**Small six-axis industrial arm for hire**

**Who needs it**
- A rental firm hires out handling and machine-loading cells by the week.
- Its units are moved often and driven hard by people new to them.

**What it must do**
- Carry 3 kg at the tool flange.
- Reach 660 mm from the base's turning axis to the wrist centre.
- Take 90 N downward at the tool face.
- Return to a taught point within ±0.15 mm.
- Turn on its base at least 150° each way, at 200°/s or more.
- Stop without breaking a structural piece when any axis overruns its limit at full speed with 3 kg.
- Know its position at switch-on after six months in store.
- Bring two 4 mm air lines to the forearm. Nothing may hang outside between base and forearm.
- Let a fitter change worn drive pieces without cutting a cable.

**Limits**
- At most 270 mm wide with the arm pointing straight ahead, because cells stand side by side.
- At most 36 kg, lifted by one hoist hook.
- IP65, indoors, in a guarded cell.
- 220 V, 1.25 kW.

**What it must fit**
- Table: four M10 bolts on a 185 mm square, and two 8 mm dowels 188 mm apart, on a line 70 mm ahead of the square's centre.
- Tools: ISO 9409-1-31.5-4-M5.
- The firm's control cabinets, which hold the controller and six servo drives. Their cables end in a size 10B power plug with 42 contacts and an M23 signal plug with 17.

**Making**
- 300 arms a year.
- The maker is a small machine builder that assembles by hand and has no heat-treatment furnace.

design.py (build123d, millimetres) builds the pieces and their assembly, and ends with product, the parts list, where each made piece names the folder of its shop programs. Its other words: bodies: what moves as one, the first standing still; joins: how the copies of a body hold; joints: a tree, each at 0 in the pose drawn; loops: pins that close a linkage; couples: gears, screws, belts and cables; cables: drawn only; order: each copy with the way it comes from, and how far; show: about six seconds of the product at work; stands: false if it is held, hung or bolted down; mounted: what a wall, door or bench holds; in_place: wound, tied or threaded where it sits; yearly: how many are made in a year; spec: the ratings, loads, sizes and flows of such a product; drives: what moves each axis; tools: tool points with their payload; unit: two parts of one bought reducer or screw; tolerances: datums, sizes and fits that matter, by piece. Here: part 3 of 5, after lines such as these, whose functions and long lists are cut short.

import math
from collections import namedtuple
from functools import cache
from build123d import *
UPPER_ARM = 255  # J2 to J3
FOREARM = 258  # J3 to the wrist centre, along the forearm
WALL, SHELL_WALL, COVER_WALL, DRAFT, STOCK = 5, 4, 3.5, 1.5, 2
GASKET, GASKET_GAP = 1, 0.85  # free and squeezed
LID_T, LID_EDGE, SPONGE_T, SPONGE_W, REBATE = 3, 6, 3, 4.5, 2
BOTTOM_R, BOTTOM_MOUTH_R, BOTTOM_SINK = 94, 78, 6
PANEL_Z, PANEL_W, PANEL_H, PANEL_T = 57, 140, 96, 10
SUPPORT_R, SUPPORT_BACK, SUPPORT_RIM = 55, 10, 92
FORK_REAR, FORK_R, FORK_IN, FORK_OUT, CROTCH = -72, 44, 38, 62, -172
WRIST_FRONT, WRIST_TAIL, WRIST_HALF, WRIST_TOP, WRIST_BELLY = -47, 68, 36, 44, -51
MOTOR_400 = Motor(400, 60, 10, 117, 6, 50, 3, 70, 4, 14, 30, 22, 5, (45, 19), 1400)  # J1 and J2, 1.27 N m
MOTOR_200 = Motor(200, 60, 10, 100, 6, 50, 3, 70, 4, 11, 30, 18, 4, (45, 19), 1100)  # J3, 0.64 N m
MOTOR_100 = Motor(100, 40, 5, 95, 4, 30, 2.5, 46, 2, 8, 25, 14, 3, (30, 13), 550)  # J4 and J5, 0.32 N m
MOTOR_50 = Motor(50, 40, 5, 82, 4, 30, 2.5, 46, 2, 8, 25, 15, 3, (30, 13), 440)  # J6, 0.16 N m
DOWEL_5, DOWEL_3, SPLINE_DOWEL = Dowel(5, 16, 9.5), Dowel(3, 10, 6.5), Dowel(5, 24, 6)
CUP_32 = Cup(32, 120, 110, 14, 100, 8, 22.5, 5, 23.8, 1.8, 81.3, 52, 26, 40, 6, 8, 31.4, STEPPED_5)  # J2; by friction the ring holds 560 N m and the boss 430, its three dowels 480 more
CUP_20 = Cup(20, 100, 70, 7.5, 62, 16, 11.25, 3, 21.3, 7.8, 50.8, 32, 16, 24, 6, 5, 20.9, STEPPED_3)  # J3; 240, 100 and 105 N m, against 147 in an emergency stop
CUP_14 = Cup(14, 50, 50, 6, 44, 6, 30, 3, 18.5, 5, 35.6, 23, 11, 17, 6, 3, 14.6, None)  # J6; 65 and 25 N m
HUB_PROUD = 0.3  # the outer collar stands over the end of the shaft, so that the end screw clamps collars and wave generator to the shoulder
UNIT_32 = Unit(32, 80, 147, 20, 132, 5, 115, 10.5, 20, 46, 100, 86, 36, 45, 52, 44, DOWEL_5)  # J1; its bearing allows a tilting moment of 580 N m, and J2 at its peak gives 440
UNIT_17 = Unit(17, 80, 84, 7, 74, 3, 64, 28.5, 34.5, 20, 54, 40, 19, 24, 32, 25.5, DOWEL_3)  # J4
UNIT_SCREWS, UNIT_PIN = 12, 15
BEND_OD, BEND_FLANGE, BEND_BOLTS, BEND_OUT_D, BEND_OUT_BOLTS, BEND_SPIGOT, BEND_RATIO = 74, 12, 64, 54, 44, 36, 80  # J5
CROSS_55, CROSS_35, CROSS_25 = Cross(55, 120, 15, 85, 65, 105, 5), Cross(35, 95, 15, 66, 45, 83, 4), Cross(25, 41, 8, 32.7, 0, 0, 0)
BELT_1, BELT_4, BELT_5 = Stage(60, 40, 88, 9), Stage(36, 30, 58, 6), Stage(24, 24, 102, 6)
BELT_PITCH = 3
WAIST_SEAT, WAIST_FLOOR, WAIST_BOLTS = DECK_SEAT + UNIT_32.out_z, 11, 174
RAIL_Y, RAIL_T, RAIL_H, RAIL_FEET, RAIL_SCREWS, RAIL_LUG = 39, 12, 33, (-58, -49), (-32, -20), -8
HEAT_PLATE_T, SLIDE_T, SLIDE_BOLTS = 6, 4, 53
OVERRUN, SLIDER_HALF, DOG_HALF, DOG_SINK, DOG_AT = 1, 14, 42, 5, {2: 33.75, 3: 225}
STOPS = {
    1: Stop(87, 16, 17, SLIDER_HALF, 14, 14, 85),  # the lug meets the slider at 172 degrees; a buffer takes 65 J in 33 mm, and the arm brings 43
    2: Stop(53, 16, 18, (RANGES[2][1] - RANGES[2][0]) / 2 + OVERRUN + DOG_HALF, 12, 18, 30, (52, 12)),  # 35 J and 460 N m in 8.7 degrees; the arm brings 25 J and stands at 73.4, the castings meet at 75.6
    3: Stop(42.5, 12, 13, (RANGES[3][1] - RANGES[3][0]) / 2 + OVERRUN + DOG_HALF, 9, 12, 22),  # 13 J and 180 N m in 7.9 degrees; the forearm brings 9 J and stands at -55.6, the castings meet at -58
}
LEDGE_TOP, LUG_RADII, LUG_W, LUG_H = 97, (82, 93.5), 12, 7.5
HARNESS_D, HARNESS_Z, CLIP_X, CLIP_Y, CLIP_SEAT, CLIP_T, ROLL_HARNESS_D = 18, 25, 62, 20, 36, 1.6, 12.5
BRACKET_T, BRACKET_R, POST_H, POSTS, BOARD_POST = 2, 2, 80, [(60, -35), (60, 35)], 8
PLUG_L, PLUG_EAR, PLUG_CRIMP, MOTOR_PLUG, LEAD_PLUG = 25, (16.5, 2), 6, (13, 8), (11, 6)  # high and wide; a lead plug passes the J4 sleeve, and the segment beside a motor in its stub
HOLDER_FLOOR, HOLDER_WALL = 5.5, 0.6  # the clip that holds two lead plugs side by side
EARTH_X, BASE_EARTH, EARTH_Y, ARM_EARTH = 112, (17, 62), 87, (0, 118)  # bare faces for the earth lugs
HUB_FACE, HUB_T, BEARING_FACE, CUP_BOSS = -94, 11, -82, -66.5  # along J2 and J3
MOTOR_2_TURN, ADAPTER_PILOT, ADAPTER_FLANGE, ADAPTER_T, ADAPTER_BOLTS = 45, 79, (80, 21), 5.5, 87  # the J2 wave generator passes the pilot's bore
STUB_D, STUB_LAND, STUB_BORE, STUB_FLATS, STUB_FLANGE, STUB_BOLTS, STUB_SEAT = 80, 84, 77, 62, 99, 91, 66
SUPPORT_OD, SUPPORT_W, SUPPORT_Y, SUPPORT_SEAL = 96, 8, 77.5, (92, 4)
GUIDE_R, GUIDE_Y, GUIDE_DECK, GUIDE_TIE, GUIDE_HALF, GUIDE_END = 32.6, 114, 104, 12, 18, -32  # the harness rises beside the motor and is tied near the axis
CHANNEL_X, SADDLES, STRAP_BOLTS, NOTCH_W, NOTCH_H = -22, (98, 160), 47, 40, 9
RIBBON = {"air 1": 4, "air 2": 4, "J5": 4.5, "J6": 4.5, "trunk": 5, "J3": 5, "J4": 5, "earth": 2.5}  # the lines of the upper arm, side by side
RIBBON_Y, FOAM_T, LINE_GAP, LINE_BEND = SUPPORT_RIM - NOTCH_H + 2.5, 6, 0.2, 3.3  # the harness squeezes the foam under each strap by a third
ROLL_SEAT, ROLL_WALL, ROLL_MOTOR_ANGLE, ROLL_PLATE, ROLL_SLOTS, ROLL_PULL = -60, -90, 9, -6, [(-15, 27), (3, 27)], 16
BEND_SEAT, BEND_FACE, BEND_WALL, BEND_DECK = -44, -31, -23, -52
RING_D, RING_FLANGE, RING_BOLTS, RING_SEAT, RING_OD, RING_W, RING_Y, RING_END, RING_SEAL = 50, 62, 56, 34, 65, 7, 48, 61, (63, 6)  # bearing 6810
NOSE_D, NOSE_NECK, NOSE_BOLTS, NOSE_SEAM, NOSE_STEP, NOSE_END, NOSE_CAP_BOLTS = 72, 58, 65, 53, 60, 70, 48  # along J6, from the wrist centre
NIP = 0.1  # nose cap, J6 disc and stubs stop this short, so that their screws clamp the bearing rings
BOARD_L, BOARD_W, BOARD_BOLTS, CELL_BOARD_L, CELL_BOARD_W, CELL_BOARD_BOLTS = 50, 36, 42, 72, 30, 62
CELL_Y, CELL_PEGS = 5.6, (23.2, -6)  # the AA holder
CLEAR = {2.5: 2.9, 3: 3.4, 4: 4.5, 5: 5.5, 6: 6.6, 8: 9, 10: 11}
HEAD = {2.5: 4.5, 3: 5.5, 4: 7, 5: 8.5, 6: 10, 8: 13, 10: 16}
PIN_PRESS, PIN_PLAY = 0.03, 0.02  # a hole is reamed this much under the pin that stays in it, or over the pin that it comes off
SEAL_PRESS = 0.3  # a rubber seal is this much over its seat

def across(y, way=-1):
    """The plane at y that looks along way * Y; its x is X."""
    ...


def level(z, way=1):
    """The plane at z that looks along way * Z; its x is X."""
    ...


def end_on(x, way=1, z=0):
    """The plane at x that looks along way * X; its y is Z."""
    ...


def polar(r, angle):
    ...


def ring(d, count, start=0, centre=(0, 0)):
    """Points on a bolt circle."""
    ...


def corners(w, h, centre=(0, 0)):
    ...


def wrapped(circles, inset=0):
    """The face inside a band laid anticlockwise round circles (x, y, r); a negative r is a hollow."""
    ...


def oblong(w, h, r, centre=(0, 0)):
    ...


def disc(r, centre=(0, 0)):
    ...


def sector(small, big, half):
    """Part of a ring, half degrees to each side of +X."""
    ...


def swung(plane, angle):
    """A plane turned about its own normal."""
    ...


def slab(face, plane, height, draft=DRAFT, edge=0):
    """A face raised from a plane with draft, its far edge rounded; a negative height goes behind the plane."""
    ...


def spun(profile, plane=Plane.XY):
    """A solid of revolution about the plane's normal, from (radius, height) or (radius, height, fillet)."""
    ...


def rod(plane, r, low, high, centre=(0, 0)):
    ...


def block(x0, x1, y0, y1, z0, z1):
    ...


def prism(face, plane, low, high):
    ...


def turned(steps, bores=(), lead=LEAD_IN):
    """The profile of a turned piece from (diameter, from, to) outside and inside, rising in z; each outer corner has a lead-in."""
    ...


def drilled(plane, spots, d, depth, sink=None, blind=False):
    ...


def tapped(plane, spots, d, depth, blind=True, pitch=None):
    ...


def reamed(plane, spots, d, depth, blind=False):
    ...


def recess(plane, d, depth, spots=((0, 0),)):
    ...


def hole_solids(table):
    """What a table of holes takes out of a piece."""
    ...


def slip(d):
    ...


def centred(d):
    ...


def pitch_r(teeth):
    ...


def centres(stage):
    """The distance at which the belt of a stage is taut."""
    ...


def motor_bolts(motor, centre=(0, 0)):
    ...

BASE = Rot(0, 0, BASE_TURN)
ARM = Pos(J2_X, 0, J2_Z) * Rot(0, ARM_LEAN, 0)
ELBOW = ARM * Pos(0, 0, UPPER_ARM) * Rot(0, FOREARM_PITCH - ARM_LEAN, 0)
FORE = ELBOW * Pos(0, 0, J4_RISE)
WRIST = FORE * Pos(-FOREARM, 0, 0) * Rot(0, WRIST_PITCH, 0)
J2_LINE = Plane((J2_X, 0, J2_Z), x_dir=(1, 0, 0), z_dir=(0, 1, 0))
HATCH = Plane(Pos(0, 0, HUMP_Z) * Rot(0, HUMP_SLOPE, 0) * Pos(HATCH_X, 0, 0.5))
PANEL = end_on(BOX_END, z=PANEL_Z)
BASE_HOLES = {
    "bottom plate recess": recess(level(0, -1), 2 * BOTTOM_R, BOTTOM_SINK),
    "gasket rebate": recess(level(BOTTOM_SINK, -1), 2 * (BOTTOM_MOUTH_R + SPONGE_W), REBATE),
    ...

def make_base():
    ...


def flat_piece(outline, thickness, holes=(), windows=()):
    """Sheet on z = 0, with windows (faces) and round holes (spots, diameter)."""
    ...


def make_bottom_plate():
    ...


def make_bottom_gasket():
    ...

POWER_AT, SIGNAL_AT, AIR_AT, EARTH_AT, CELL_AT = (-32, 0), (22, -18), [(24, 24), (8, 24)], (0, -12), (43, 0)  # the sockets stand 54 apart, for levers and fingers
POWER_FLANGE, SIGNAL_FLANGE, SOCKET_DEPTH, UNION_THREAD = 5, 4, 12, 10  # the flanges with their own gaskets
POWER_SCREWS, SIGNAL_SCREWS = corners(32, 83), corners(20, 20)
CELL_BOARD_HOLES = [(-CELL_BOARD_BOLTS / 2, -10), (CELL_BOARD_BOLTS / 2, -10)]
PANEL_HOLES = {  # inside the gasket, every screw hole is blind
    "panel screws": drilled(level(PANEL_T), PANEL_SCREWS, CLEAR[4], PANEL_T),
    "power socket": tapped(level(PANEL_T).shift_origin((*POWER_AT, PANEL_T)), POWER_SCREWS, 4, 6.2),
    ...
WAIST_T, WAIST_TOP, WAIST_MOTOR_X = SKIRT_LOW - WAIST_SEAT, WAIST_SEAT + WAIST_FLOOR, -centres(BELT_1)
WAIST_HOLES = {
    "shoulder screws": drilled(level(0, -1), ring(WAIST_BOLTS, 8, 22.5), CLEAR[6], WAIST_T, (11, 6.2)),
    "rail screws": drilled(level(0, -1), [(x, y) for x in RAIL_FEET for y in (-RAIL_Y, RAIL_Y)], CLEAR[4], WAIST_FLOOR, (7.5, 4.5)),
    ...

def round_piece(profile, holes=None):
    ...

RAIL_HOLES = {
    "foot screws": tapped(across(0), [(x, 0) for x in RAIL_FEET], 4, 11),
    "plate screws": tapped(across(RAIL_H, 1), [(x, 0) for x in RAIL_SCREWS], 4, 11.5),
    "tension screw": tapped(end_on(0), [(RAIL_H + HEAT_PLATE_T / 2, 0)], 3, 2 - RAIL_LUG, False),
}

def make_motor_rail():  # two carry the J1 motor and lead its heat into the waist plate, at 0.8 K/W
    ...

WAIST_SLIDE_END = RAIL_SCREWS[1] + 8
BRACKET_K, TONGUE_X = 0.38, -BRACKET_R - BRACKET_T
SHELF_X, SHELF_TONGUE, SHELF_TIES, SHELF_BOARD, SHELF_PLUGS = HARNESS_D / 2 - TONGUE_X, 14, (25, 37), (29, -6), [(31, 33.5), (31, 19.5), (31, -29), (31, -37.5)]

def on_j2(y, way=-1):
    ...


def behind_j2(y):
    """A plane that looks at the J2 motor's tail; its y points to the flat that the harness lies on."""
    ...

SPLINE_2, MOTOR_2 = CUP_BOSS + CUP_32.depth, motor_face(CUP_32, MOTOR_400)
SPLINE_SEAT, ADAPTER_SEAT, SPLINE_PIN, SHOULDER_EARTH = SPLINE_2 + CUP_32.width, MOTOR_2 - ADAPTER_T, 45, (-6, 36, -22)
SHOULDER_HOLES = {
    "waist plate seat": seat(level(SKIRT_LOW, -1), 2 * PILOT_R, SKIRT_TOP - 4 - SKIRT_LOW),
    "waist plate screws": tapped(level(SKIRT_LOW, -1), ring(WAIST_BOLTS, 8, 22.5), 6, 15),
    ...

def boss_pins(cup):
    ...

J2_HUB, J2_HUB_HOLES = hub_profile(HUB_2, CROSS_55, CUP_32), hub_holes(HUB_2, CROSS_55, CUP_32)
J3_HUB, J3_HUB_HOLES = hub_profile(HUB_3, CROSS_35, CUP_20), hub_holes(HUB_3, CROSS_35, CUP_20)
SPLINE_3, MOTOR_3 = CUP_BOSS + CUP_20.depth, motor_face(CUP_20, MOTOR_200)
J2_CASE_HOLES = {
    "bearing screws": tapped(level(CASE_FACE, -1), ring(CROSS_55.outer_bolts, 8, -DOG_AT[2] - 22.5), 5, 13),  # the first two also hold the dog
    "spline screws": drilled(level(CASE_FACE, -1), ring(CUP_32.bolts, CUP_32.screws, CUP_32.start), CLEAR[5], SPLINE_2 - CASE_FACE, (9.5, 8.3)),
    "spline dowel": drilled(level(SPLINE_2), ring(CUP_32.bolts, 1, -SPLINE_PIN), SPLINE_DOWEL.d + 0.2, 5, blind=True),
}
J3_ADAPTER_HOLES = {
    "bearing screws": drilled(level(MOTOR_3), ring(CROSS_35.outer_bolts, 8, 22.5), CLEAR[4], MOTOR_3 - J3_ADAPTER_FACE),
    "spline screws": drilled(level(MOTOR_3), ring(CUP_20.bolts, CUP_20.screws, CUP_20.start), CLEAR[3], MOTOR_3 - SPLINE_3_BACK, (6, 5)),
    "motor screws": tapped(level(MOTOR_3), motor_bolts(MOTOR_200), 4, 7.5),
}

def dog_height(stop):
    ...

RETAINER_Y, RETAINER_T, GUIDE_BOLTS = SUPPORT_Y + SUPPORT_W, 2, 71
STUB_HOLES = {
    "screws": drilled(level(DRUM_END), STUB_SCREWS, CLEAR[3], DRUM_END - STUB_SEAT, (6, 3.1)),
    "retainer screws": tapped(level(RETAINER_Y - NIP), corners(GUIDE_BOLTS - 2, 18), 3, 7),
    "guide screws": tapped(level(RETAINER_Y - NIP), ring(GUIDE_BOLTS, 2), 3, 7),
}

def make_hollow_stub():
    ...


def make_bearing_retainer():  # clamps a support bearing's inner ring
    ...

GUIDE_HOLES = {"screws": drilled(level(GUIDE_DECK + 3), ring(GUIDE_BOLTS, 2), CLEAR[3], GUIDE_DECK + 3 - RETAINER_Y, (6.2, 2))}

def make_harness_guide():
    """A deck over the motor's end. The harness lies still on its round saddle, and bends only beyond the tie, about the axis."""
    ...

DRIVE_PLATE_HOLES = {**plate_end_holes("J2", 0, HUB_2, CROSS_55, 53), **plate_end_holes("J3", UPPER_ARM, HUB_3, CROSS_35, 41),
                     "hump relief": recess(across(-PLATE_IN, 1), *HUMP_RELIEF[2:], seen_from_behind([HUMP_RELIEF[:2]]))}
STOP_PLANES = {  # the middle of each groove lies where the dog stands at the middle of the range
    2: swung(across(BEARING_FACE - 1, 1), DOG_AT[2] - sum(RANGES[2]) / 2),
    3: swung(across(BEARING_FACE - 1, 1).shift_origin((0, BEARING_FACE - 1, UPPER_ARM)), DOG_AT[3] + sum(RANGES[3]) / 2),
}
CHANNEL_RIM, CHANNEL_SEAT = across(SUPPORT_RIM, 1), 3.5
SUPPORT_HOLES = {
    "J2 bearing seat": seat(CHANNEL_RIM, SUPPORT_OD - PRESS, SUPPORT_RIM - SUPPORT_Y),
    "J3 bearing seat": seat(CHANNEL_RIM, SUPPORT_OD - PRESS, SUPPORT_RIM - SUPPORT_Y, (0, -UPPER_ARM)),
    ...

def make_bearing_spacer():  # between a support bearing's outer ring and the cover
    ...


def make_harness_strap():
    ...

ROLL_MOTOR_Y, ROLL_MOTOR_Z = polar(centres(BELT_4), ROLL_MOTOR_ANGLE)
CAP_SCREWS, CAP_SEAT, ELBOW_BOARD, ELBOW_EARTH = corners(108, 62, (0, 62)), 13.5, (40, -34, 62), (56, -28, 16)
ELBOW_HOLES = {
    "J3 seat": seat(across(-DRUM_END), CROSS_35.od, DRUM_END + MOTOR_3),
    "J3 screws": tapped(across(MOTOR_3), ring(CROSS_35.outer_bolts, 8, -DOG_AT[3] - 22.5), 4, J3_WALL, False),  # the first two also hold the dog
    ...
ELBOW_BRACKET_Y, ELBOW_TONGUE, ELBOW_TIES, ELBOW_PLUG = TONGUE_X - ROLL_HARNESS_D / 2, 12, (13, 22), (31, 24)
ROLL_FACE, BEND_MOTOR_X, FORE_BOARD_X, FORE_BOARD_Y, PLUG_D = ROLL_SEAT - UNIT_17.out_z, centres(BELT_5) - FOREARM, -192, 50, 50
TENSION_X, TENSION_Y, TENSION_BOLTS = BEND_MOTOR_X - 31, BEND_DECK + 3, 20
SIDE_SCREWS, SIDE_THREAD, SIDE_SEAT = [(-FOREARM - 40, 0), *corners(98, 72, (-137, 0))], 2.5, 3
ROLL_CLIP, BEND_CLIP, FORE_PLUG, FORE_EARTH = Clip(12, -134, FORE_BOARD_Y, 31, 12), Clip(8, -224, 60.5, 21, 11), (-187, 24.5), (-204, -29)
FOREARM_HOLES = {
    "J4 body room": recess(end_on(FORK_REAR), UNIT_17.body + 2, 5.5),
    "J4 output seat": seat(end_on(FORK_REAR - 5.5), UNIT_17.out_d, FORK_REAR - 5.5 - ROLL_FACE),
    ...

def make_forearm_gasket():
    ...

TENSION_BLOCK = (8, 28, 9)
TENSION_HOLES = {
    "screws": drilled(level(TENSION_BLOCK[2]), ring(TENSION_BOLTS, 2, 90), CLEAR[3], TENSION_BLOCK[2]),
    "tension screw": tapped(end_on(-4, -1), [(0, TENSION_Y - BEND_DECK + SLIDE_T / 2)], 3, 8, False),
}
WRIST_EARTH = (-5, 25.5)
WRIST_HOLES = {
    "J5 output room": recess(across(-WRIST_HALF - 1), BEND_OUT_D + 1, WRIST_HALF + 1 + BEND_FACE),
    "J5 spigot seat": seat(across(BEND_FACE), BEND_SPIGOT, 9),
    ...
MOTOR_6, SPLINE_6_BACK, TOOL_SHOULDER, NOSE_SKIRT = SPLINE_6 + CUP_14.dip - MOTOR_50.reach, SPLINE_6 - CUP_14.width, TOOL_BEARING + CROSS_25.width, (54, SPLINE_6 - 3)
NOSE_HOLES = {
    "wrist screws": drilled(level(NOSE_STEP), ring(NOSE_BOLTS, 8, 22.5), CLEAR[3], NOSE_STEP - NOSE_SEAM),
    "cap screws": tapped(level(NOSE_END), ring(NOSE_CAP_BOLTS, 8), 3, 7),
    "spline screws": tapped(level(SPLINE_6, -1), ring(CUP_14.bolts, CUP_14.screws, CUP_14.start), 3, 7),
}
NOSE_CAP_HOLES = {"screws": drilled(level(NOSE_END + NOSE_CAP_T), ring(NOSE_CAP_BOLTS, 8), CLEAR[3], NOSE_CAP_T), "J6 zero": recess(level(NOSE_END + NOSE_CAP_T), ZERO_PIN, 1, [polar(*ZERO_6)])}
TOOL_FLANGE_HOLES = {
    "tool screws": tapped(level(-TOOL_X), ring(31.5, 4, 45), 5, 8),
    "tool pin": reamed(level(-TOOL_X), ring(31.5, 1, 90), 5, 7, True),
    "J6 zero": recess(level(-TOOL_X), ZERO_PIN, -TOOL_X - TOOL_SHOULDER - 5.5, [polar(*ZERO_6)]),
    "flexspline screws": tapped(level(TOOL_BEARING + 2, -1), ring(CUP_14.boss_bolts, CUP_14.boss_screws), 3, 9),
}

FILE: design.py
J6_ADAPTER = turned([(slip(NOSE_NECK), MOTOR_6, -WRIST_FRONT), (NOSE_D, -WRIST_FRONT, NOSE_SEAM)],
                    [(MOTOR_50.pilot + 4, MOTOR_6, MOTOR_6 + 1.2), (MOTOR_50.pilot, MOTOR_6 + 1.2, SPLINE_6_BACK - 3.3), (CUP_14.od, SPLINE_6_BACK - 3.3, NOSE_SKIRT[1] - 0.2),
                     (NOSE_SKIRT[0], NOSE_SKIRT[1] - 0.2, NOSE_SEAM)])  # it centres on the circular spline
J6_ADAPTER_FLATS = (44, 9.2)  # across, long
J6_ADAPTER_HOLES = {
    "wrist screws": drilled(level(NOSE_SEAM), ring(NOSE_BOLTS, 8, 22.5), CLEAR[3], NOSE_SEAM + WRIST_FRONT),
    "motor screws": tapped(level(MOTOR_6, -1), ring(MOTOR_50.bolts, 2, -45), 4, 7.1),
}


def make_j6_adapter():
    with BuildPart() as adapter:
        add(round_piece(J6_ADAPTER, J6_ADAPTER_HOLES))
        with Locations((0, 0, MOTOR_6)), GridLocations(J6_ADAPTER_FLATS[0] + 20, 0, 2, 1):  # the flats clear the J5 output
            Box(20, NOSE_D, 2 * J6_ADAPTER_FLATS[1], mode=Mode.SUBTRACT)
    return adapter.part


# ================================================================ boards
def make_junction_board():
    return flat_piece(oblong(BOARD_L, BOARD_W, 3), 1.6, [(ring(BOARD_BOLTS, 2), 3.2)])


def make_battery_board():
    return flat_piece(oblong(CELL_BOARD_L, CELL_BOARD_W, 3), 1.6, [(CELL_BOARD_HOLES, 3.2), ([(k * CELL_PEGS[0], CELL_Y + k * CELL_PEGS[1]) for k in (1, -1)], 2.6)])


# ================================================================ bought parts
def motor_sockets(m):
    """The middles of a motor's two outlets: for power and brake, and for the encoder."""
    return [(x, m.frame / 2 + 2.5, back - m.length) for x, back in zip((6, -6), m.outlets)]


def rotor_rings(m):
    """Encoder disc, brake disc and magnets on a motor's shaft: diameter, from, to."""
    return [(m.frame / 2, 5 - m.length, 7 - m.length), (0.7 * m.frame, 24 - m.length, 28 - m.length), (m.frame / 2, 46 - m.length, -14)]


def shaft_steps(m, gap=0):
    steps, z = [], 3 - m.length - gap
    for d, low, high in rotor_rings(m):
        steps += [(m.shaft + 3 + gap / 4, z, low - gap), (d + 2 * gap, low - gap, high + gap)]
        z = high + gap
    return [*steps, (m.shaft + 3 + gap / 4, z, m.pilot_h)]


@cache
def servo_case(m):
    """Stator, brake and encoder in their case, square to its end; the flange lies on z = 0. The sizes are the trade's 40 and 60 frames."""
    with BuildPart() as case:
        add(slab(oblong(m.frame, m.frame, m.corner), level(0), -m.length, 0, m.frame / 15))
        add(rod(level(0), centred(m.pilot) / 2, 0, m.pilot_h))
        add([block(x - 5, x + 5, 0, y + 2.5, z - 5, z + 5) for x, y, z in motor_sockets(m)])
        add([prism(wrapped([(x, y, 4), (1.3 * x, 1.3 * y, 7)]), level(0), -m.length, -m.flange) for x, y in ring(m.bolts, 4, 45)], mode=Mode.SUBTRACT)
        add(hole_solids({"screws": drilled(level(0), motor_bolts(m), CLEAR[4], m.flange), "oil seal": recess(level(m.pilot_h), 2 * m.shaft + 2, 0.5)}), mode=Mode.SUBTRACT)
        add([rod(level(0), d / 2, low, high) for d, low, high in shaft_steps(m, 0.4)], mode=Mode.SUBTRACT)
    return case.part


def key(shaft, width, low, high, play=0):
    """A DIN 6885 key on the +Y side of a shaft; with play, its keyway."""
    return block(-width / 2, width / 2, 0, shaft / 2 + 0.4 * width + play, low, high)


def end_thread(m):
    return {14: 5, 11: 4, 8: 3}[m.shaft]


@cache
def servo_rotor(m):
    with BuildPart() as rotor:
        add(spun(turned([*shaft_steps(m), (m.shaft, m.pilot_h, m.reach)], lead=0.3)))
        add(key(m.shaft, m.key, m.reach - m.seat + 1, m.reach - 1))
        add(rod(level(m.reach), end_thread(m) / 2, -12, 0), mode=Mode.SUBTRACT)
    return rotor.part


def collar_spans(cup, m):
    """Where the collars on each side of a wave generator lie along the motor's shaft."""
    cam = m.reach - cup.dip
    return {"spacer": (m.pilot_h, cam - m.seat), "collar": (cam + HUB_PROUD, m.reach + HUB_PROUD)}

def shaft_collar(cup, m, which):
    span = collar_spans(cup, m)[which]
    with BuildPart() as collar:
        add(spun(turned([(m.shaft + 6, *span)], [(m.shaft + 0.1, *span)], 0.2)))
        add(key(m.shaft, m.key + 0.2, *span, 0.2), mode=Mode.SUBTRACT)
    return collar.part


def boss_t(cup):
    return round(0.085 * cup.teeth_d)


def circular_spline(cup):
    """The rigid ring; it seats on z = 0, and the cup hangs below."""
    holes = 16 if cup.size > 14 else cup.screws
    return round_piece(turned([(cup.od, 0, cup.width)], [(cup.teeth_d + 0.1, 0, cup.width)]), {"screws": drilled(level(cup.width), ring(cup.bolts, holes, cup.start), CLEAR[cup.thread], cup.width)})


def flexspline(cup):
    r, t, low, boss = cup.teeth_d / 2 - 0.15, 0.012 * cup.teeth_d, -cup.depth, cup.boss / 2
    profile = [(cup.bore / 2, low), (boss, low), (boss, low + t), (r - 4 * t, low + t), (r - t / 2, low + 4.5 * t), (r - t / 2, -t), (r, 0), (r, cup.width - 0.5), (r - 1.5 * t, cup.width - 0.5),
               (r - 1.5 * t, low + 5 * t), (r - 4.5 * t, low + 2 * t), (boss, low + 2 * t), (boss, low + boss_t(cup)), (cup.bore / 2, low + boss_t(cup))]
    pins = {"dowels": reamed(level(low + boss_t(cup)), boss_pins(cup), cup.dowel.d + PIN_PLAY, boss_t(cup))} if cup.dowel else {}
    return round_piece(profile, {"screws": drilled(level(low, -1), ring(cup.boss_bolts, cup.boss_screws), CLEAR[cup.boss_thread], boss_t(cup)), **pins})


def wave_generator(cup, m):
    r = 0.482 * cup.teeth_d - 0.3
    with BuildPart() as plug:
        add(spun(turned([(cup.hub, -HUB_PROUD, 0), (2 * r, 0, cup.width - 0.5), (cup.hub, cup.width - 0.5, m.seat)], [(m.shaft, -HUB_PROUD, m.seat)], 0.3)))
        add(spun([(0.8 * r, cup.width / 2), (0.92 * r, cup.width / 2), (0.92 * r, cup.width), (0.8 * r, cup.width)]), mode=Mode.SUBTRACT)  # between the races of its thin bearing
        add(key(m.shaft, m.key, -HUB_PROUD, m.seat, 0.2), mode=Mode.SUBTRACT)
    return plug.part


def unit_threads(u):
    """The tapped holes in a hollow unit's output and in its input shaft."""
    return tapped(level(u.out_z), ring(u.out_bolts, UNIT_SCREWS), u.thread, 12, False), tapped(level(-u.end, -1), ring(u.in_bolts, 6), 3, 5.2, False)


def unit_housing(u):
    top = u.out_z - 3
    return round_piece(turned([(u.body, -u.depth, 0), (u.od, 0, u.flange), (u.body, u.flange, top)], [(u.shaft + 0.2, -u.depth, 2), (u.out_d + 0.2, 2, top)]),
                       {"screws": drilled(level(u.flange), ring(u.bolts, UNIT_SCREWS, 15), CLEAR[u.thread], u.flange)})


def unit_output(u):
    pin_hole = reamed(level(u.out_z), ring(u.out_bolts, 1, UNIT_PIN), u.dowel.d + PIN_PLAY, 8)
    return round_piece(turned([(u.out_d, 2.1, u.out_z)], [(u.shaft + 0.4, 2.1, u.out_z)]), {"threads": unit_threads(u)[0], "dowel": pin_hole})


def unit_input(u):
    low, high = -u.end, u.out_z - 1
    return round_piece(turned([(u.in_d, low, -u.depth - 0.2), (u.shaft, -u.depth - 0.2, high)], [(u.bore, low, high)], 0.3), {"threads": unit_threads(u)[1]})


BEND_OUT_Z, BEND_BACK = BEND_FACE - BEND_SEAT, BEND_DECK - MOTOR_100.reach + MOTOR_100.seat - BEND_SEAT
BEND_THREADS = tapped(level(BEND_OUT_Z), ring(BEND_OUT_BOLTS, 8, 22.5), 3, 9, False)


def bend_housing():
    return round_piece(turned([(40, BEND_BACK + 0.5, -BEND_FLANGE), (BEND_OD, -BEND_FLANGE, 0)], [(11.1, BEND_BACK + 0.5, -BEND_FLANGE + 1), (40.2, -BEND_FLANGE + 1, 0)]),
                       {"screws": drilled(level(0), ring(BEND_BOLTS, 8, 22.5), CLEAR[3], BEND_FLANGE)})


def bend_output():
    pin_hole = reamed(level(BEND_OUT_Z), ring(BEND_OUT_BOLTS, 1), DOWEL_3.d + PIN_PLAY, 5)
    return round_piece(turned([(40, -5, 0.1), (BEND_OUT_D, 0.1, BEND_OUT_Z), (BEND_SPIGOT, BEND_OUT_Z, BEND_OUT_Z + 4)]), {"threads": BEND_THREADS, "dowel": pin_hole})


def bend_input():
    low = BEND_BACK - MOTOR_100.seat
    with BuildPart() as shaft:
        add(spun(turned([(8, low, BEND_BACK), (11, BEND_BACK, 1.1 - BEND_FLANGE), (34, 1.1 - BEND_FLANGE, -5.2)], lead=0.3)))
        add(key(8, 3, low + 1, BEND_BACK - 1))
    return shaft.part


def pulley_w(stage):
    return stage.width + 3.5


def toothed(teeth, stage):
    """A flanged HTD 3M wheel on z = 0, with a groove on +X."""
    r = pitch_r(teeth) - 0.38
    with BuildPart(mode=Mode.PRIVATE) as wheel:
        with BuildSketch(level(1)):
            Circle(r)
            with PolarLocations(r - 0.15, teeth):
                Circle(1.1, mode=Mode.SUBTRACT)
        extrude(amount=pulley_w(stage) - 2)
        add([rod(level(z), r + 2, 0, 1) for z in (0, pulley_w(stage) - 1)])
    return wheel.part


def set_screw_hole(stage, m):
    return tapped(across(-m.shaft / 2 - 5), [(0, (pulley_w(stage) + m.seat) / 2)], 3, 6, False)


@cache
def keyed_pulley(stage, m):
    with BuildPart() as pulley:
        add(toothed(stage.driver, stage))
        add(rod(level(0), m.shaft / 2 + 5, 0, m.seat))
        add([rod(level(0), m.shaft / 2, 0, m.seat), key(m.shaft, m.key, 0, m.seat, 0.2), *hole_solids({"set screw": set_screw_hole(stage, m)})], mode=Mode.SUBTRACT)
    return pulley.part


def bolted_pulley(stage, u):
    with BuildPart() as pulley:
        add(toothed(stage.driven, stage))
        add(spun(turned([(u.in_d + 4, -3, 1)], [(u.in_d, -3, 1)], 0.3)))
        add(hole_solids({"bore": drilled(level(0, -1), [(0, 0)], u.bore, 20), "screws": drilled(level(0, -1), unit_threads(u)[1].spots, CLEAR[3], 20)}), mode=Mode.SUBTRACT)
    return pulley.part


def belt_runs(stage):
    """Pitch radii of the driven and the driving wheel, and the slant and length of the free runs."""
    r1, r2 = pitch_r(stage.driven), pitch_r(stage.driver)
    slant = math.asin((r1 - r2) / centres(stage))
    return r1, r2, slant, centres(stage) * math.cos(slant)


def belt_point(stage, s, h):
    """The point s along the loop, clockwise from the top of the driven wheel, and h outside the pitch line."""
    r1, r2, a, run = belt_runs(stage)
    s %= stage.teeth * BELT_PITCH
    for x, r, angle, wrap in ((centres(stage), r2, math.pi / 2 - a, math.pi - 2 * a), (0, r1, a - math.pi / 2, math.pi + 2 * a)):
        if s <= run + r * wrap or not x:
            angle, short = angle - max(s - run, 0) / r, max(run - s, 0)
            return x + (r + h) * math.cos(angle) - short * math.sin(angle), (r + h) * math.sin(angle) + short * math.cos(angle)
        s -= run + r * wrap


def belt(stage):
    r1, r2, _, _ = belt_runs(stage)
    teeth = [belt_point(stage, k * BELT_PITCH + u, h) for k in range(stage.teeth) for u, h in ((-1, -0.36), (-0.5, -1.45), (0.5, -1.45), (1, -0.36))]
    with BuildPart() as loop:
        extrude(Face(wrapped([(0, 0, r1 + 0.8), (centres(stage), 0, r2 + 0.8)]).outer_wire(), [Wire.make_polygon(teeth)]), amount=stage.width / 2, both=True)
    return loop.part


def meshed(stage):
    """The turns that bring a groove of the driven and of the driving wheel under a tooth of the belt."""
    _, r2, a, run = belt_runs(stage)
    return Rot(0, 0, 90 - math.degrees(a)), Pos(centres(stage), 0) * Rot(0, 0, 90 - math.degrees(a + -run % BELT_PITCH / r2))


@cache
def bearing_rings(bore, od, width, pitch_d):
    """Outer and inner ring on z = 0; the row of balls or rollers is one ridge on the inner ring."""
    p, mid, h = pitch_d / 2, width / 2, min(0.28 * width, (od - bore) / 8)
    outer = [(p + 0.2, 0), (od / 2 - 0.4, 0), (od / 2, 0.4), (od / 2, width - 0.4), (od / 2 - 0.4, width), (p + 0.2, width), (p + 0.2, mid + h), (p + 0.2 + h, mid), (p + 0.2, mid - h)]
    inner = [(bore / 2, 0.4), (bore / 2 + 0.4, 0), (p - 0.3, 0), (p - 0.3, mid - h - 0.4), (p + 0.1 + h, mid), (p - 0.3, mid + h + 0.4), (p - 0.3, width), (bore / 2 + 0.4, width), (bore / 2, width - 0.4)]
    return outer, inner


def cross_threads(c):
    return tapped(level(0, -1), ring(c.inner_bolts, 8, -11.25), c.thread, c.width, False)


def cross_outer(c):
    return round_piece(bearing_rings(*c[:4])[0], c.thread and {"screws": drilled(level(0, -1), ring(c.outer_bolts, 8), CLEAR[c.thread], c.width, (HEAD[c.thread] + 1, c.thread + 0.4))})


def cross_inner(c):
    return round_piece(bearing_rings(*c[:4])[1], c.thread and {"threads": cross_threads(c)})


@cache
def lip_seal(bore, od, width):
    r, big = bore / 2, (od + SEAL_PRESS) / 2
    mid = (r + big) / 2
    return round_piece([(r + 0.6, 0), (big, 0), (big, width), (big - 0.8, width), (big - 0.8, 1), (mid, 1), (r + 0.8, width - 0.5), (r + 0.3, width - 0.5), (r - 0.25, 0.7 * width)])


def v_ring(od, width):
    r = (od + SEAL_PRESS) / 2
    return round_piece([(r - 4.5, 0), (r, 0), (r, 2.8), (r - 3, 3), (r - 0.5, width - 0.6), (r - 1.1, width), (r - 4.5, 3.4)])


def o_ring(bore, cord):
    with BuildPart() as seal:
        Torus((bore + cord) / 2, cord / 2)
    return seal.part


def circlip(groove_d, t, b):
    with BuildPart() as clip:
        with BuildSketch():
            Circle(groove_d / 2 + b)
            Circle(groove_d / 2, mode=Mode.SUBTRACT)
            Rectangle(7, groove_d, align=(Align.CENTER, Align.MIN), mode=Mode.SUBTRACT)
            with Locations(*[polar((groove_d + b) / 2, 90 + a) for a in (-14, 14)]):
                Circle(1.25, mode=Mode.SUBTRACT)
        extrude(amount=t)
    return clip.part


@cache
def screw(standard, d, length):
    """Cap screw (ISO4762), button head (ISO7380) or set screw (ISO4026); the shank points to -Z from z = 0."""
    head, top, socket = {"ISO4762": ([(HEAD.get(d, 0) / 2, 0), (HEAD.get(d, 0) / 2, 0.9 * d), (HEAD.get(d, 0) / 2 - 0.1 * d, d)], d, {2.5: 2, 3: 2.5, 4: 3, 5: 4, 6: 5, 8: 6, 10: 8}[d]),
                         "ISO7380": ([(0.95 * d, 0), (0.93 * d, 0.15 * d), (0.75 * d, 0.4 * d), (0.45 * d, 0.55 * d)], 0.55 * d, d / 2 + 0.5),
                         "ISO4026": ([], 0, d / 2)}[standard]
    with BuildPart() as part:
        add(spun([(0, -length), (0.4 * d, -length), (d / 2, 0.1 * d - length), (d / 2, 0), *head, (0, top)]))
        with BuildSketch(level(top)):
            RegularPolygon(socket / 2, 6, major_radius=False)
        extrude(amount=-0.5 * d, mode=Mode.SUBTRACT)
    return part.part


@cache
def pin(dowel):
    steps = [(dowel.d, 0, dowel.held), (dowel.d - dowel.step, dowel.held, dowel.length)] if dowel.step else [(dowel.d, 0, dowel.length)]
    return round_piece(turned(steps, lead=0.1 * dowel.d))


def washer(bore, od, t):
    return flat_piece(disc(od / 2), t, [([(0, 0)], bore)])


@cache
def standoff(d, length):
    with BuildPart() as post:
        with BuildSketch():
            RegularPolygon(HEAD[d] / 2, 6, major_radius=False)
        extrude(amount=length)
        add(rod(level(0), d / 2, -2 * d, 0))
        add(rod(level(length), d / 2, -2 * d, 0), mode=Mode.SUBTRACT)
    return post.part


def buffer_half(stop):
    return math.degrees(stop.length / stop.r) / 2


@cache
def stop_buffer(stop):
    """A length of polyurethane bar, as it lies on the floor of its groove."""
    return flat_piece(sector(stop.r - stop.width / 2, stop.r + stop.width / 2, buffer_half(stop)), stop.height)


def abreast(lines, line):
    """How far a line lies from the middle of a row of them."""
    sizes = [d + LINE_GAP for d in lines.values()]
    slot = list(lines).index(line)
    return sum(sizes[:slot]) + (sizes[slot] - sum(sizes)) / 2


@cache
def foam_pad():
    """As it lies under a strap, with the dents of the lines."""
    with BuildPart() as pad:
        add(block(0.2 - NOTCH_W / 2, NOTCH_W / 2 - 0.2, -4.5, 4.5, -FOAM_T, 0))
        add([rod(across(0), d / 2, -5, 5, (abreast(RIBBON, line), RIBBON_Y - SUPPORT_RIM)) for line, d in RIBBON.items()], mode=Mode.SUBTRACT)
    return pad.part


def plug_mouth(leads, side, along):
    """A point on the line of a plug's lead, along from the plug's middle."""
    if leads == 1:
        return along - PLUG_EAR[0], 0, MOTOR_PLUG[0] / 2
    return along - PLUG_EAR[0], side * (LEAD_PLUG[1] + HOLDER_WALL) / 2, HOLDER_FLOOR + LEAD_PLUG[0] / 2


@cache
def mated_plug(high, wide):
    """A mated pair of housings for one motor lead, about X, with the latch on top."""
    with BuildPart(mode=Mode.PRIVATE) as pair:
        Box(PLUG_L, wide, high)
        add(block(-6, 6, -1.5, 1.5, 0, high / 2 + 1.5))
        add([rod(end_on(0, end), 2.6, PLUG_CRIMP, PLUG_L / 2) for end in (1, -1)], mode=Mode.SUBTRACT)
    return pair.part


def plug_foot():
    """It stands on z = 0, with its hole on the origin."""
    return flat_piece(oblong(16, 7, 2, (-4.5, 0)), PLUG_EAR[1], [([(0, 0)], CLEAR[3])])


@cache
def motor_plug():
    with BuildPart() as plug:
        add([plug_foot(), Pos(*plug_mouth(1, 0, 0)) * mated_plug(*MOTOR_PLUG)])
    return plug.part


@cache
def plug_holder():
    (high, wide), x = LEAD_PLUG, -PLUG_EAR[0]
    with BuildPart() as holder:
        add([plug_foot(), block(x - 6, x + 6, -wide - 1.5 * HOLDER_WALL, wide + 1.5 * HOLDER_WALL, 0, HOLDER_FLOOR + high)])
        with Locations(*[plug_mouth(2, side, 0) for side in (1, -1)]):
            Box(PLUG_L, wide, high, mode=Mode.SUBTRACT)
    return holder.part


def blanking_plug():
    r = PLUG_D / 2 + SEAL_PRESS
    return round_piece([(0, 0), (r - 2, 0), (r - 2, -WALL - 2), (r - 0.6, -WALL - 2), (r + 0.4, -WALL), (r, -WALL), (r, 0), (r + 3, 0), (r + 2, 1.2), (0, 1.2)])


def p_clip(d, thread, reach):
    """The loop lies along X; the foot's upper face is z = 0, with its hole on the origin."""
    r, half = d / 2 + 2, 1.5 * thread
    with BuildPart() as clip:
        add(prism(oblong(2 * half, reach + half + 2, 2, (0, (half - reach) / 2 - 1)), level(0), -CLIP_T, 0))
        add(rod(end_on(0), r - 0.1, -half, half, (-reach, -r)))
        add([rod(end_on(0), d / 2, -half, half, (-reach, -r)), rod(level(0), CLEAR[thread] / 2, -2, 0)], mode=Mode.SUBTRACT)
    return clip.part


def cable_tie(circles, head):
    """A band drawn tight round circles (x, y, r), with its head at a point."""
    with BuildPart(mode=Mode.PRIVATE) as tie:
        add([prism(wrapped(circles, -1), level(0), -1.8, 1.8), prism(oblong(4, 4, 0.5, head), level(0), -2.6, 2.6)])
        add(prism(wrapped(circles), level(0), -3, 3), mode=Mode.SUBTRACT)
    return tie.part


@cache
def tongue_tie(width, d):
    """Round a bracket's tongue, whose outer face is x = 0, and a harness of diameter d."""
    y, r = width / 2 - 0.1, 0.1
    return cable_tie([(BRACKET_T - r, -y, r), (BRACKET_T - r, y, r), (-d / 2, 0, d / 2)], (BRACKET_T + 2.4, 0))


@cache
def guide_tie():
    """Round the guide's saddle and the lines on it, whose middle is y = 0."""
    x, low, r = GUIDE_HALF + 0.1, GUIDE_DECK + 0.1 - GUIDE_Y, max(RIBBON.values()) / 2
    return cable_tie([(0.1 - x, low, 0.1), (x - 0.1, low, 0.1), (x - r, 0, r), (r - x, 0, r)], (x + 2.4, low + 5.5))


def motor_tie(m):
    body = [(x, y, m.corner) for x, y in corners(m.frame - 2 * m.corner, m.frame - 2 * m.corner)]
    return cable_tie([*body[:3], *((x, y, 2.2) for x, y, _ in motor_sockets(m)), body[3]], (m.frame / 2 + 2.4, 0))


@cache
def air_union():
    with BuildPart() as union:
        with BuildSketch():
            RegularPolygon(6, 6, major_radius=False)
        extrude(amount=4)
        add(spun(turned([(8, -SOCKET_DEPTH, -UNION_THREAD), (10, -UNION_THREAD, 8), (8, 8, 10)])))
        add([rod(level(0), 1.25, -1, 1), rod(level(0), 2, -SOCKET_DEPTH, -1), rod(level(0), 2, 1, 10)], mode=Mode.SUBTRACT)
    return union.part


COUPLING_D, COUPLING_L = 8, 24


@cache
def tube_coupling():
    with BuildPart() as coupling:
        Cylinder(COUPLING_D / 2, COUPLING_L)
        add([rod(level(0), 1.25, -1, 1), *(rod(level(0, end), 2, 1, COUPLING_L / 2) for end in (1, -1))], mode=Mode.SUBTRACT)
    return coupling.part


LOCK_T, LUG_T, LUG_BARREL, FLAG_BARREL, FLAG_CRIMP = 0.5, 0.8, 9, (6.5, 2), (1.5, 6.5)


@cache
def lock_washer():
    with BuildPart() as star:
        add(washer(4.3, 8, LOCK_T))
        with PolarLocations(4, 8):
            Box(2, 1.2, 2, mode=Mode.SUBTRACT)
    return star.part


@cache
def earth_lug():
    """A ring terminal whose barrel stands square to its eye."""
    with BuildPart() as lug:
        add(flat_piece(wrapped([(0, 0, 4), (0, LUG_BARREL, 2.5)]), LUG_T, [([(0, 0)], 4.3)]))
        add(rod(level(0), 2.2, 0, 9, (0, LUG_BARREL)))
        add(rod(level(0), 1.3, 3, 9, (0, LUG_BARREL)), mode=Mode.SUBTRACT)
    return lug.part


@cache
def flag_lug(hand):
    """A ring terminal for one wire, whose barrel lies beside its eye and points along hand * X; a left and a right one stack on one screw."""
    low, high = sorted(hand * x for x in FLAG_CRIMP)
    with BuildPart() as lug:
        add(flat_piece(wrapped([(0, 0, 4), (high - 1.2, FLAG_BARREL[0], 1), (low + 1.2, FLAG_BARREL[0], 1)]), LUG_T, [([(0, 0)], 4.3)]))
        add(rod(end_on(0), 1.8, low, high, FLAG_BARREL))
        add(rod(end_on(0), 1.3, low, high, FLAG_BARREL), mode=Mode.SUBTRACT)
    return lug.part


def power_socket():
    with BuildPart() as socket:
        add(flat_piece(oblong(43, 93, 4), POWER_FLANGE, [(POWER_SCREWS, CLEAR[4])]))
        add([prism(oblong(43, 73, 4), level(0), POWER_FLANGE, 27), prism(oblong(34, 64, 2), level(0), -SOCKET_DEPTH, 0)])
        add(prism(oblong(35, 65, 2), level(0), 18, 27), mode=Mode.SUBTRACT)
        with Locations((0, 0, 18)), GridLocations(5, 7.5, 6, 7):
            Hole(1, 6)
    return socket.part


def signal_socket():
    with BuildPart() as socket:
        add(flat_piece(oblong(26, 26, 3), SIGNAL_FLANGE, [(SIGNAL_SCREWS, CLEAR[3])]))
        add(spun(turned([(20, -SOCKET_DEPTH, 0), (22.4, 0, 22)])))
        add(rod(level(0), 9, 12, 22), mode=Mode.SUBTRACT)
        with Locations((0, 0, 12)), Locations(*ring(13, 11), *ring(6.5, 6)):
            Hole(0.6, 5)
    return socket.part


# ================================================================ where the copies sit
FLIP, END_FOR_END = Rot(180, 0, 0), Rot(0, 180, 0)
ALONG_Y = across(0, 1).location
BOTTOM = BASE * level(BOTTOM_SINK, -1).location
PANEL_ON = BASE * PANEL.offset(GASKET_GAP).location
PANEL_OUT = PANEL_ON * Pos(0, 0, PANEL_T)
EARTHS = [PANEL_ON * Pos(*EARTH_AT) * END_FOR_END, BASE * end_on(EARTH_X).location * Pos(*BASE_EARTH) * Rot(0, 0, 180)]
FLAGS = {
    "shoulder": HATCH.location * Pos(*SHOULDER_EARTH) * Rot(0, 0, 180),
    "support arm": ARM * Pos(ARM_EARTH[0], EARTH_Y, ARM_EARTH[1]) * ALONG_Y * Rot(0, 0, 90),
    "elbow": ELBOW * end_on(ELBOW_EARTH[0]).location * Pos(*ELBOW_EARTH[1:]),
    "forearm": FORE * Pos(FORE_EARTH[0], FORE_BOARD_Y, FORE_EARTH[1]) * ALONG_Y * Rot(0, 0, 180),
    "wrist": WRIST * end_on(WRIST_EARTH[0], -1, WRIST_EARTH[1]).location,
}
BONDS = [*EARTHS, *FLAGS.values()]
LINKS = [place for body, place in FLAGS.items() if body != "wrist"]  # here one earth wire ends and the next begins, each with its own lug
STRAPS = [ARM * CHANNEL_RIM.location * Pos(CHANNEL_X, -z) for z in SADDLES]
SHELF, ELBOW_BRACKET = Pos(SHELF_X, 0, WAIST_TOP + POST_H), FORE * end_on(ELBOW_BOARD[0]).location * Pos(ELBOW_BRACKET_Y, 0) * Rot(0, 0, 180)
PLUGS = {  # body, number of leads, place
    "J5 J6": ("shoulder", 2, SHELF * Pos(*SHELF_PLUGS[0], BRACKET_T)),
    "J3 J4": ("shoulder", 2, SHELF * Pos(*SHELF_PLUGS[1], BRACKET_T)),
    "elbow": ("elbow", 2, ELBOW_BRACKET * end_on(TONGUE_X, -1).location * Pos(*ELBOW_PLUG) * Rot(0, 0, 90)),
    "J2": ("shoulder", 1, SHELF * Pos(*SHELF_PLUGS[2], BRACKET_T)),
    "J1": ("shoulder", 1, SHELF * Pos(*SHELF_PLUGS[3], BRACKET_T)),
    "J6": ("forearm", 1, FORE * Pos(FORE_PLUG[0], FORE_BOARD_Y, FORE_PLUG[1]) * ALONG_Y * Rot(0, 0, 180)),
}
COUPLINGS = {  # in each air tube, under the hatch and in the elbow; the air flows along their Z
    "shoulder": [Pos(x, 60, 226) * FLIP for x in (-10, -20)],
    "elbow": [ELBOW * Pos(40, y, 32) * Rot(0, 104, 0) for y in (-7, 2)],
}
CLIPS = {clip: FORE * Pos(clip.x, clip.y, clip.z) * across(0).location for clip in (ROLL_CLIP, BEND_CLIP)}
J1_UNIT, J4_UNIT = level(WAIST_SEAT, -1).location, FORE * end_on(ROLL_SEAT, -1).location
J5_LINE, J6_LINE = FORE * Pos(-FOREARM, 0, 0) * ALONG_Y, WRIST * end_on(0, -1).location
J5_UNIT, J5_OUT = J5_LINE * Pos(0, 0, BEND_SEAT), WRIST * ALONG_Y * Pos(0, 0, BEND_SEAT)
J2_FIXED, J2_OUT = J2_LINE.location, ARM * ALONG_Y
J3_FIXED, J3_OUT = ELBOW * ALONG_Y, ARM * Pos(0, 0, UPPER_ARM) * ALONG_Y
STUBS = [behind_j2(0).location, J3_FIXED * Rot(0, 0, 180)]  # the harness lies on their +Y side
DOGS = {k: frame * Pos(0, 0, BEARING_FACE) * Rot(0, 0, DOG_AT[k]) for k, frame in ((2, J2_FIXED), (3, J3_FIXED))}
GROOVES = {1: BASE * Pos(0, 0, LEDGE_TOP), **{k: ARM * plane.location for k, plane in STOP_PLANES.items()}}
BELT_SIDE, CABLE_SIDE = FORE * across(-FORK_OUT).location, FORE * across(FORK_OUT, 1).location
SQUEEZED, ON_GASKET, IN_REBATE = Pos(0, 0, (GASKET_GAP - GASKET) / 2), Pos(0, 0, GASKET_GAP), Pos(0, 0, -(REBATE + SPONGE_T) / 2)
WAIST, WAIST_SLIDE, RAILS = Pos(0, 0, WAIST_SEAT), Pos(0, 0, WAIST_TOP + RAIL_H), [Pos(0, y, WAIST_TOP) * across(0).location for y in (-RAIL_Y, RAIL_Y)]
ROLL_SLIDE = FORE * Pos(0, ROLL_MOTOR_Y, ROLL_MOTOR_Z) * end_on(ROLL_PLATE).location
MOTORS = {  # type, and the frame of the flange
    1: (MOTOR_400, WAIST_SLIDE * Pos(WAIST_MOTOR_X, 0, HEAT_PLATE_T) * END_FOR_END * Rot(0, 0, 90)),
    2: (MOTOR_400, swung(on_j2(MOTOR_2), MOTOR_2_TURN).location),
    3: (MOTOR_200, ELBOW * across(MOTOR_3).location * Rot(0, 0, -90)),
    4: (MOTOR_100, ROLL_SLIDE * Pos(0, 0, HEAT_PLATE_T) * FLIP),
    5: (MOTOR_100, FORE * Pos(BEND_MOTOR_X, 0, 0) * across(BEND_DECK).location * Rot(0, 0, -90)),
    6: (MOTOR_50, J6_LINE * Pos(0, 0, MOTOR_6) * Rot(0, 0, 180)),  # its leads leave toward the wrist's belly
}
BEND_SLIDE = MOTORS[5][1] * Pos(0, 0, SLIDE_T) * FLIP * Rot(0, 0, 90)
BELTS = {  # stage, and the frame of the belt: on the driven wheel's axis, x toward the motor, z toward the motor's flange
    1: (BELT_1, Pos(0, 0, WAIST_SEAT + UNIT_32.end + pulley_w(BELT_1) / 2) * Rot(0, 0, 180)),
    4: (BELT_4, FORE * end_on(ROLL_SEAT + UNIT_17.end + pulley_w(BELT_4) / 2).location * Rot(0, 0, ROLL_MOTOR_ANGLE)),
    5: (BELT_5, J5_LINE * Pos(0, 0, BEND_DECK - MOTOR_100.reach + pulley_w(BELT_5) / 2)),
}
BOARDS = [SHELF * Pos(*SHELF_BOARD, BRACKET_T + BOARD_POST) * Rot(0, 0, 180), ELBOW * end_on(ELBOW_BOARD[0] + BRACKET_T + BOARD_POST).location * Pos(*ELBOW_BOARD[1:]) * Rot(0, 0, 90),
          FORE * across(FORE_BOARD_Y, 1).location * Pos(FORE_BOARD_X, 0) * Rot(0, 0, 180)]
CELL_BOARD = PANEL_ON * Pos(*CELL_AT, -BOARD_POST) * FLIP * Rot(0, 0, 90)
TENSIONER = FORE * across(TENSION_Y).location * Pos(TENSION_X, 0)


def driven_wheel(k):
    stage, frame = BELTS[k]
    return frame * meshed(stage)[0] * Pos(0, 0, -pulley_w(stage) / 2)


def driving_wheel(k):
    """The motor's pulley, flush with the end of its shaft."""
    (stage, frame), (motor, flange) = BELTS[k], MOTORS[k]
    return frame * meshed(stage)[1] * Pos(0, 0, (frame.inverse() * flange).position.Z - motor.reach)


def rotor_place(k):
    motor, flange = MOTORS[k]
    return driving_wheel(k) * Pos(0, 0, motor.reach) * END_FOR_END if k in BELTS else flange


def shaft_end(k, lift=0):
    return rotor_place(k) * Pos(0, 0, MOTORS[k][0].reach + lift)


def over(frames, holes, grip):
    """A place over each of the holes, grip above their plane, in one frame or several."""
    return [frame * holes.plane.location * Pos(*spot, grip) for frame in (frames if isinstance(frames, list) else [frames]) for spot in holes.spots]


def on_motor(k):
    motor, flange = MOTORS[k]
    return [flange * Pos(*spot, -motor.flange) * FLIP for spot in motor_bolts(motor)]


def dowels(frame, holes, dowel):
    return [place * pin(dowel) for place in over(frame, holes, -dowel.held)]


def waist_buffers():
    stop = STOPS[1]
    return [GROOVES[1] * Rot(0, 0, side * (stop.free + buffer_half(stop))) * Pos(0, 0, -stop.depth) * stop_buffer(stop) for side in (1, -1)]


def buffers(k, buffer):
    """The second is the first turned over."""
    stop, floor = STOPS[k], GROOVES[k] * Pos(0, 0, -STOPS[k].depth)
    return [floor * side * Rot(0, 0, stop.free) * buffer for side in (Pos(), Pos(0, 0, stop.height) * FLIP)]


CAP, BUTTON, SET = "ISO4762", "ISO7380", "ISO4026"
# Screws in the drives are class 12.9, those of covers and sockets stainless. All but the earth screws go in with medium thread locker,
# which also seals the threads that go through a wall; the faces round each reducer and the nose, and the flanges of stubs and cable ring, get liquid sealant. Neither is drawn
SCREWS = {  # standard, thread, length, places
    "Bottom plate screw": (BUTTON, 4, 8, over(BASE, BASE_HOLES["bottom plate screws"], LID_T)),
    "Panel screw": (BUTTON, 4, 16, over(BASE, BASE_HOLES["panel screws"], GASKET_GAP + PANEL_T)),
    "Power socket screw": (CAP, 4, 10, over(PANEL_ON, PANEL_HOLES["power socket"], POWER_FLANGE)),
    "Signal socket screw": (CAP, 3, 8, over(PANEL_ON, PANEL_HOLES["signal socket"], SIGNAL_FLANGE)),
    "Earth screw": (CAP, 4, 6, [place * Pos(0, 0, LOCK_T + LUG_T) for place in (*EARTHS, FLAGS["wrist"])]),
    "Earth link screw": (CAP, 4, 8, [place * Pos(0, 0, LOCK_T + 2 * LUG_T) for place in LINKS]),
    "Battery board screw": (CAP, 3, 6, [CELL_BOARD * Pos(*spot, 1.6) for spot in CELL_BOARD_HOLES]),
    "Board screw": (CAP, 3, 6, [board * Pos(*spot, 1.6) for board in BOARDS for spot in ring(BOARD_BOLTS, 2)]),
    "J1 output screw": (CAP, 5, 20, over(BASE, BASE_HOLES["J1 output screws"], 0)),
    "Waist sleeve screw": (CAP, 3, 10, over(BASE, BASE_HOLES["sleeve screws"], 3)),
    "J1 flange screw": (CAP, 5, 30, over(WAIST, WAIST_HOLES["reducer screws"]._replace(plane=level(0, -1)), UNIT_32.flange)),
    "J1 pulley screw": (CAP, 3, 16, over(driven_wheel(1), unit_threads(UNIT_32)[1]._replace(plane=level(0)), pulley_w(BELT_1))),
    "J1 motor screw": (CAP, 4, 12, on_motor(1)),
    "Rail screw": (CAP, 4, 16, over(WAIST, WAIST_HOLES["rail screws"], -4.5)),
    "J1 plate screw": (CAP, 4, 16, over(RAILS, RAIL_HOLES["plate screws"], HEAT_PLATE_T)),
    "J1 tension screw": (SET, 3, 16, over(RAILS, RAIL_HOLES["tension screw"], 16 + WAIST_SLIDE_END)),
    "Bracket screw": (CAP, 4, 8, [Pos(*spot, WAIST_TOP + POST_H + BRACKET_T) for spot in POSTS]),

    "Plug screw": (BUTTON, 3, 6, [place * Pos(0, 0, PLUG_EAR[1]) for *_, place in PLUGS.values()]),
    "Clip screw": (CAP, 4, 8, over(BASE, BASE_HOLES["clip screw"], CLIP_T)),
    "Forearm clip screw": (CAP, 3, 8, [place * FLIP * Pos(0, 0, CLIP_T) for place in CLIPS.values()]),
    "Waist plate screw": (CAP, 6, 20, over(WAIST, WAIST_HOLES["shoulder screws"], -6.2)),
    "Hatch screw": (BUTTON, 4, 8, over(Pos(), SHOULDER_HOLES["hatch screws"], LID_T)),
    "J2 motor screw": (CAP, 4, 12, on_motor(2)),
    "J2 shaft screw": (CAP, 5, 10, [shaft_end(2, HUB_PROUD + 1.2)]),
    "J2 adapter screw": (CAP, 4, 12, over(Pos(), SHOULDER_HOLES["adapter screws"], ADAPTER_T)),
    "J2 spline screw": (CAP, 5, 40, over(J2_FIXED, J2_CASE_HOLES["spline screws"], -8.3)),
    "J2 bearing screw": (CAP, 5, 20, over(J2_FIXED, J2_CASE_HOLES["bearing screws"], CROSS_55.width - 5.4)[2:]),
    "J2 dog screw": (CAP, 5, 40, over(J2_FIXED, J2_CASE_HOLES["bearing screws"], CROSS_55.width + dog_height(STOPS[2]) - DOG_SINK)[:2]),
    "J2 hub screw": (CAP, 5, 16, over(J2_OUT, J2_HUB_HOLES["bearing screws"], -6)),
    "J2 flexspline screw": (CAP, 8, 20, over(J2_OUT, J2_HUB_HOLES["flexspline screws"], boss_t(CUP_32) + 2)),
    "J2 ring screw": (CAP, 6, 20, over(ARM, DRIVE_PLATE_HOLES["J2 screw ring"], -6.5)),
    "Stub screw": (CAP, 3, 8, over(STUBS, STUB_HOLES["screws"], -3.1)),
    "Retainer screw": (CAP, 3, 8, over(STUBS, STUB_HOLES["retainer screws"], NIP + RETAINER_T)),
    "Guide screw": (CAP, 3, 25, over(STUBS, GUIDE_HOLES["screws"], -2)),
    "J3 motor screw": (CAP, 4, 12, on_motor(3)),
    "J3 shaft screw": (CAP, 4, 10, [shaft_end(3, HUB_PROUD + 1)]),
    "J3 spline screw": (CAP, 3, 25, over(J3_FIXED, J3_ADAPTER_HOLES["spline screws"], -5)),
    "J3 bearing screw": (CAP, 4, 65, over(ELBOW, ELBOW_HOLES["J3 screws"], MOTOR_3 - BEARING_FACE - 4.4)[2:]),
    "J3 dog screw": (CAP, 4, 75, over(ELBOW, ELBOW_HOLES["J3 screws"], MOTOR_3 - BEARING_FACE + dog_height(STOPS[3]) - DOG_SINK)[:2]),
    "J3 hub screw": (CAP, 4, 16, over(J3_OUT, J3_HUB_HOLES["bearing screws"], -5)),
    "J3 flexspline screw": (CAP, 5, 12, over(J3_OUT, J3_HUB_HOLES["flexspline screws"], boss_t(CUP_20) + 2)),
    "J3 ring screw": (CAP, 5, 20, over(ARM, DRIVE_PLATE_HOLES["J3 screw ring"], -5.5)),
    "Jacking screw": (SET, 10, 12, [place for joint in ("J2", "J3") for place in over(ARM, DRIVE_PLATE_HOLES[joint + " jacking threads"], 0)]),
    "Strap screw": (BUTTON, 3, 8, over(ARM, SUPPORT_HOLES["strap screws"], 1.5)),
    "Channel cover screw": (CAP, 3, 10, over(ARM, SUPPORT_HOLES["cover screws"], GASKET_GAP + CHANNEL_SEAT)),
    "J4 flange screw": (CAP, 3, 14, over(ELBOW, ELBOW_HOLES["J4 screws"], UNIT_17.flange)),
    "J4 pulley screw": (CAP, 3, 14, over(driven_wheel(4), unit_threads(UNIT_17)[1]._replace(plane=level(0)), pulley_w(BELT_4))),
    "J4 motor screw": (CAP, 4, 10, on_motor(4)),
    "J4 plate screw": (CAP, 4, 14, over(ELBOW, ELBOW_HOLES["motor plate screws"], HEAT_PLATE_T)),
    "J4 tension screw": (BUTTON, 3, 16, over(ELBOW, ELBOW_HOLES["tension screw"], 1)),
    "Elbow cover screw": (CAP, 4, 20, over(ELBOW, ELBOW_HOLES["cover screws"], GASKET_GAP + CAP_SEAT)),
    "J4 output screw": (CAP, 3, 20, over(FORE, FOREARM_HOLES["J4 output screws"]._replace(plane=end_on(ROLL_WALL, -1)), 0)),
    "Roll sleeve screw": (CAP, 3, 10, over(FORE, FOREARM_HOLES["sleeve screws"]._replace(plane=end_on(ROLL_WALL, -1)), 3)),
    "J5 flange screw": (CAP, 3, 18, over(FORE, FOREARM_HOLES["J5 screws"], BEND_FLANGE)),
    "J5 output screw": (CAP, 3, 12, over(WRIST, WRIST_HOLES["J5 output screws"], -3.3)),
    "J5 motor screw": (CAP, 4, 8, on_motor(5)),
    "J5 plate screw": (CAP, 4, 10, over(FORE, FOREARM_HOLES["motor plate screws"], SLIDE_T)),
    "Tension block screw": (CAP, 3, 14, over(FORE, FOREARM_HOLES["tension block screws"], TENSION_BLOCK[2])),
    "Tension screw": (SET, 3, 16, over(TENSIONER, TENSION_HOLES["tension screw"], 2)),
    "Pulley set screw": (SET, 3, 5, [place for k, wheel in ((1, driving_wheel), (4, driving_wheel), (5, driving_wheel), (5, driven_wheel)) for place in over(wheel(k), set_screw_hole(BELTS[k][0], MOTORS[k][0]), 0)]),
    "Cable ring screw": (CAP, 3, 10, over(WRIST, WRIST_HOLES["ring screws"], 4)),
    "Belt cover screw": (CAP, SIDE_THREAD, 8, over(FORE, FOREARM_HOLES["belt cover screws"], GASKET_GAP + SIDE_SEAT)),
    "Cable cover screw": (CAP, SIDE_THREAD, 8, over(FORE, FOREARM_HOLES["cable cover screws"], GASKET_GAP + SIDE_SEAT)),
    "Nose screw": (CAP, 3, 20, over(J6_LINE, NOSE_HOLES["wrist screws"], 0)),
    "Nose cap screw": (CAP, 3, 12, over(J6_LINE, NOSE_CAP_HOLES["screws"], 0)),
    "J6 flexspline screw": (CAP, 3, 16, over(J6_LINE, TOOL_FLANGE_HOLES["flexspline screws"], 5 + boss_t(CUP_14))),
    "J6 spline screw": (CAP, 3, 12, over(J6_LINE, NOSE_HOLES["spline screws"], CUP_14.width)),
    "J6 motor screw": (CAP, 4, 10, on_motor(6)),
    "J6 shaft screw": (CAP, 3, 8, [shaft_end(6, HUB_PROUD + 0.8)]),
}


def screws(name):
    standard, d, length, places = SCREWS[name]
    return [place * screw(standard, d, length) for place in places]


def at(frame, z):
    return frame * Pos(0, 0, z)


if __name__ == "__main__":
    stub, retainer, guide, spacer, strap = make_hollow_stub(), make_bearing_retainer(), make_harness_guide(), make_bearing_spacer(), make_harness_strap()
    rail, board, side_gasket, pilot_ring = make_motor_rail(), make_junction_board(), make_forearm_gasket(), o_ring(MOTOR_400.pilot, 1.5)
    support_outer, support_inner = map(round_piece, bearing_rings(STUB_D, SUPPORT_OD, SUPPORT_W, 88))
    bend_outer, bend_inner = map(round_piece, bearing_rings(RING_D, RING_OD, RING_W, 57.5))
    assembly = Compound(children=[
        BASE * make_base(),  # Base-1
        BOTTOM * IN_REBATE * make_bottom_gasket(),  # Bottom gasket-1
        BOTTOM * make_bottom_plate(),  # Bottom plate-1
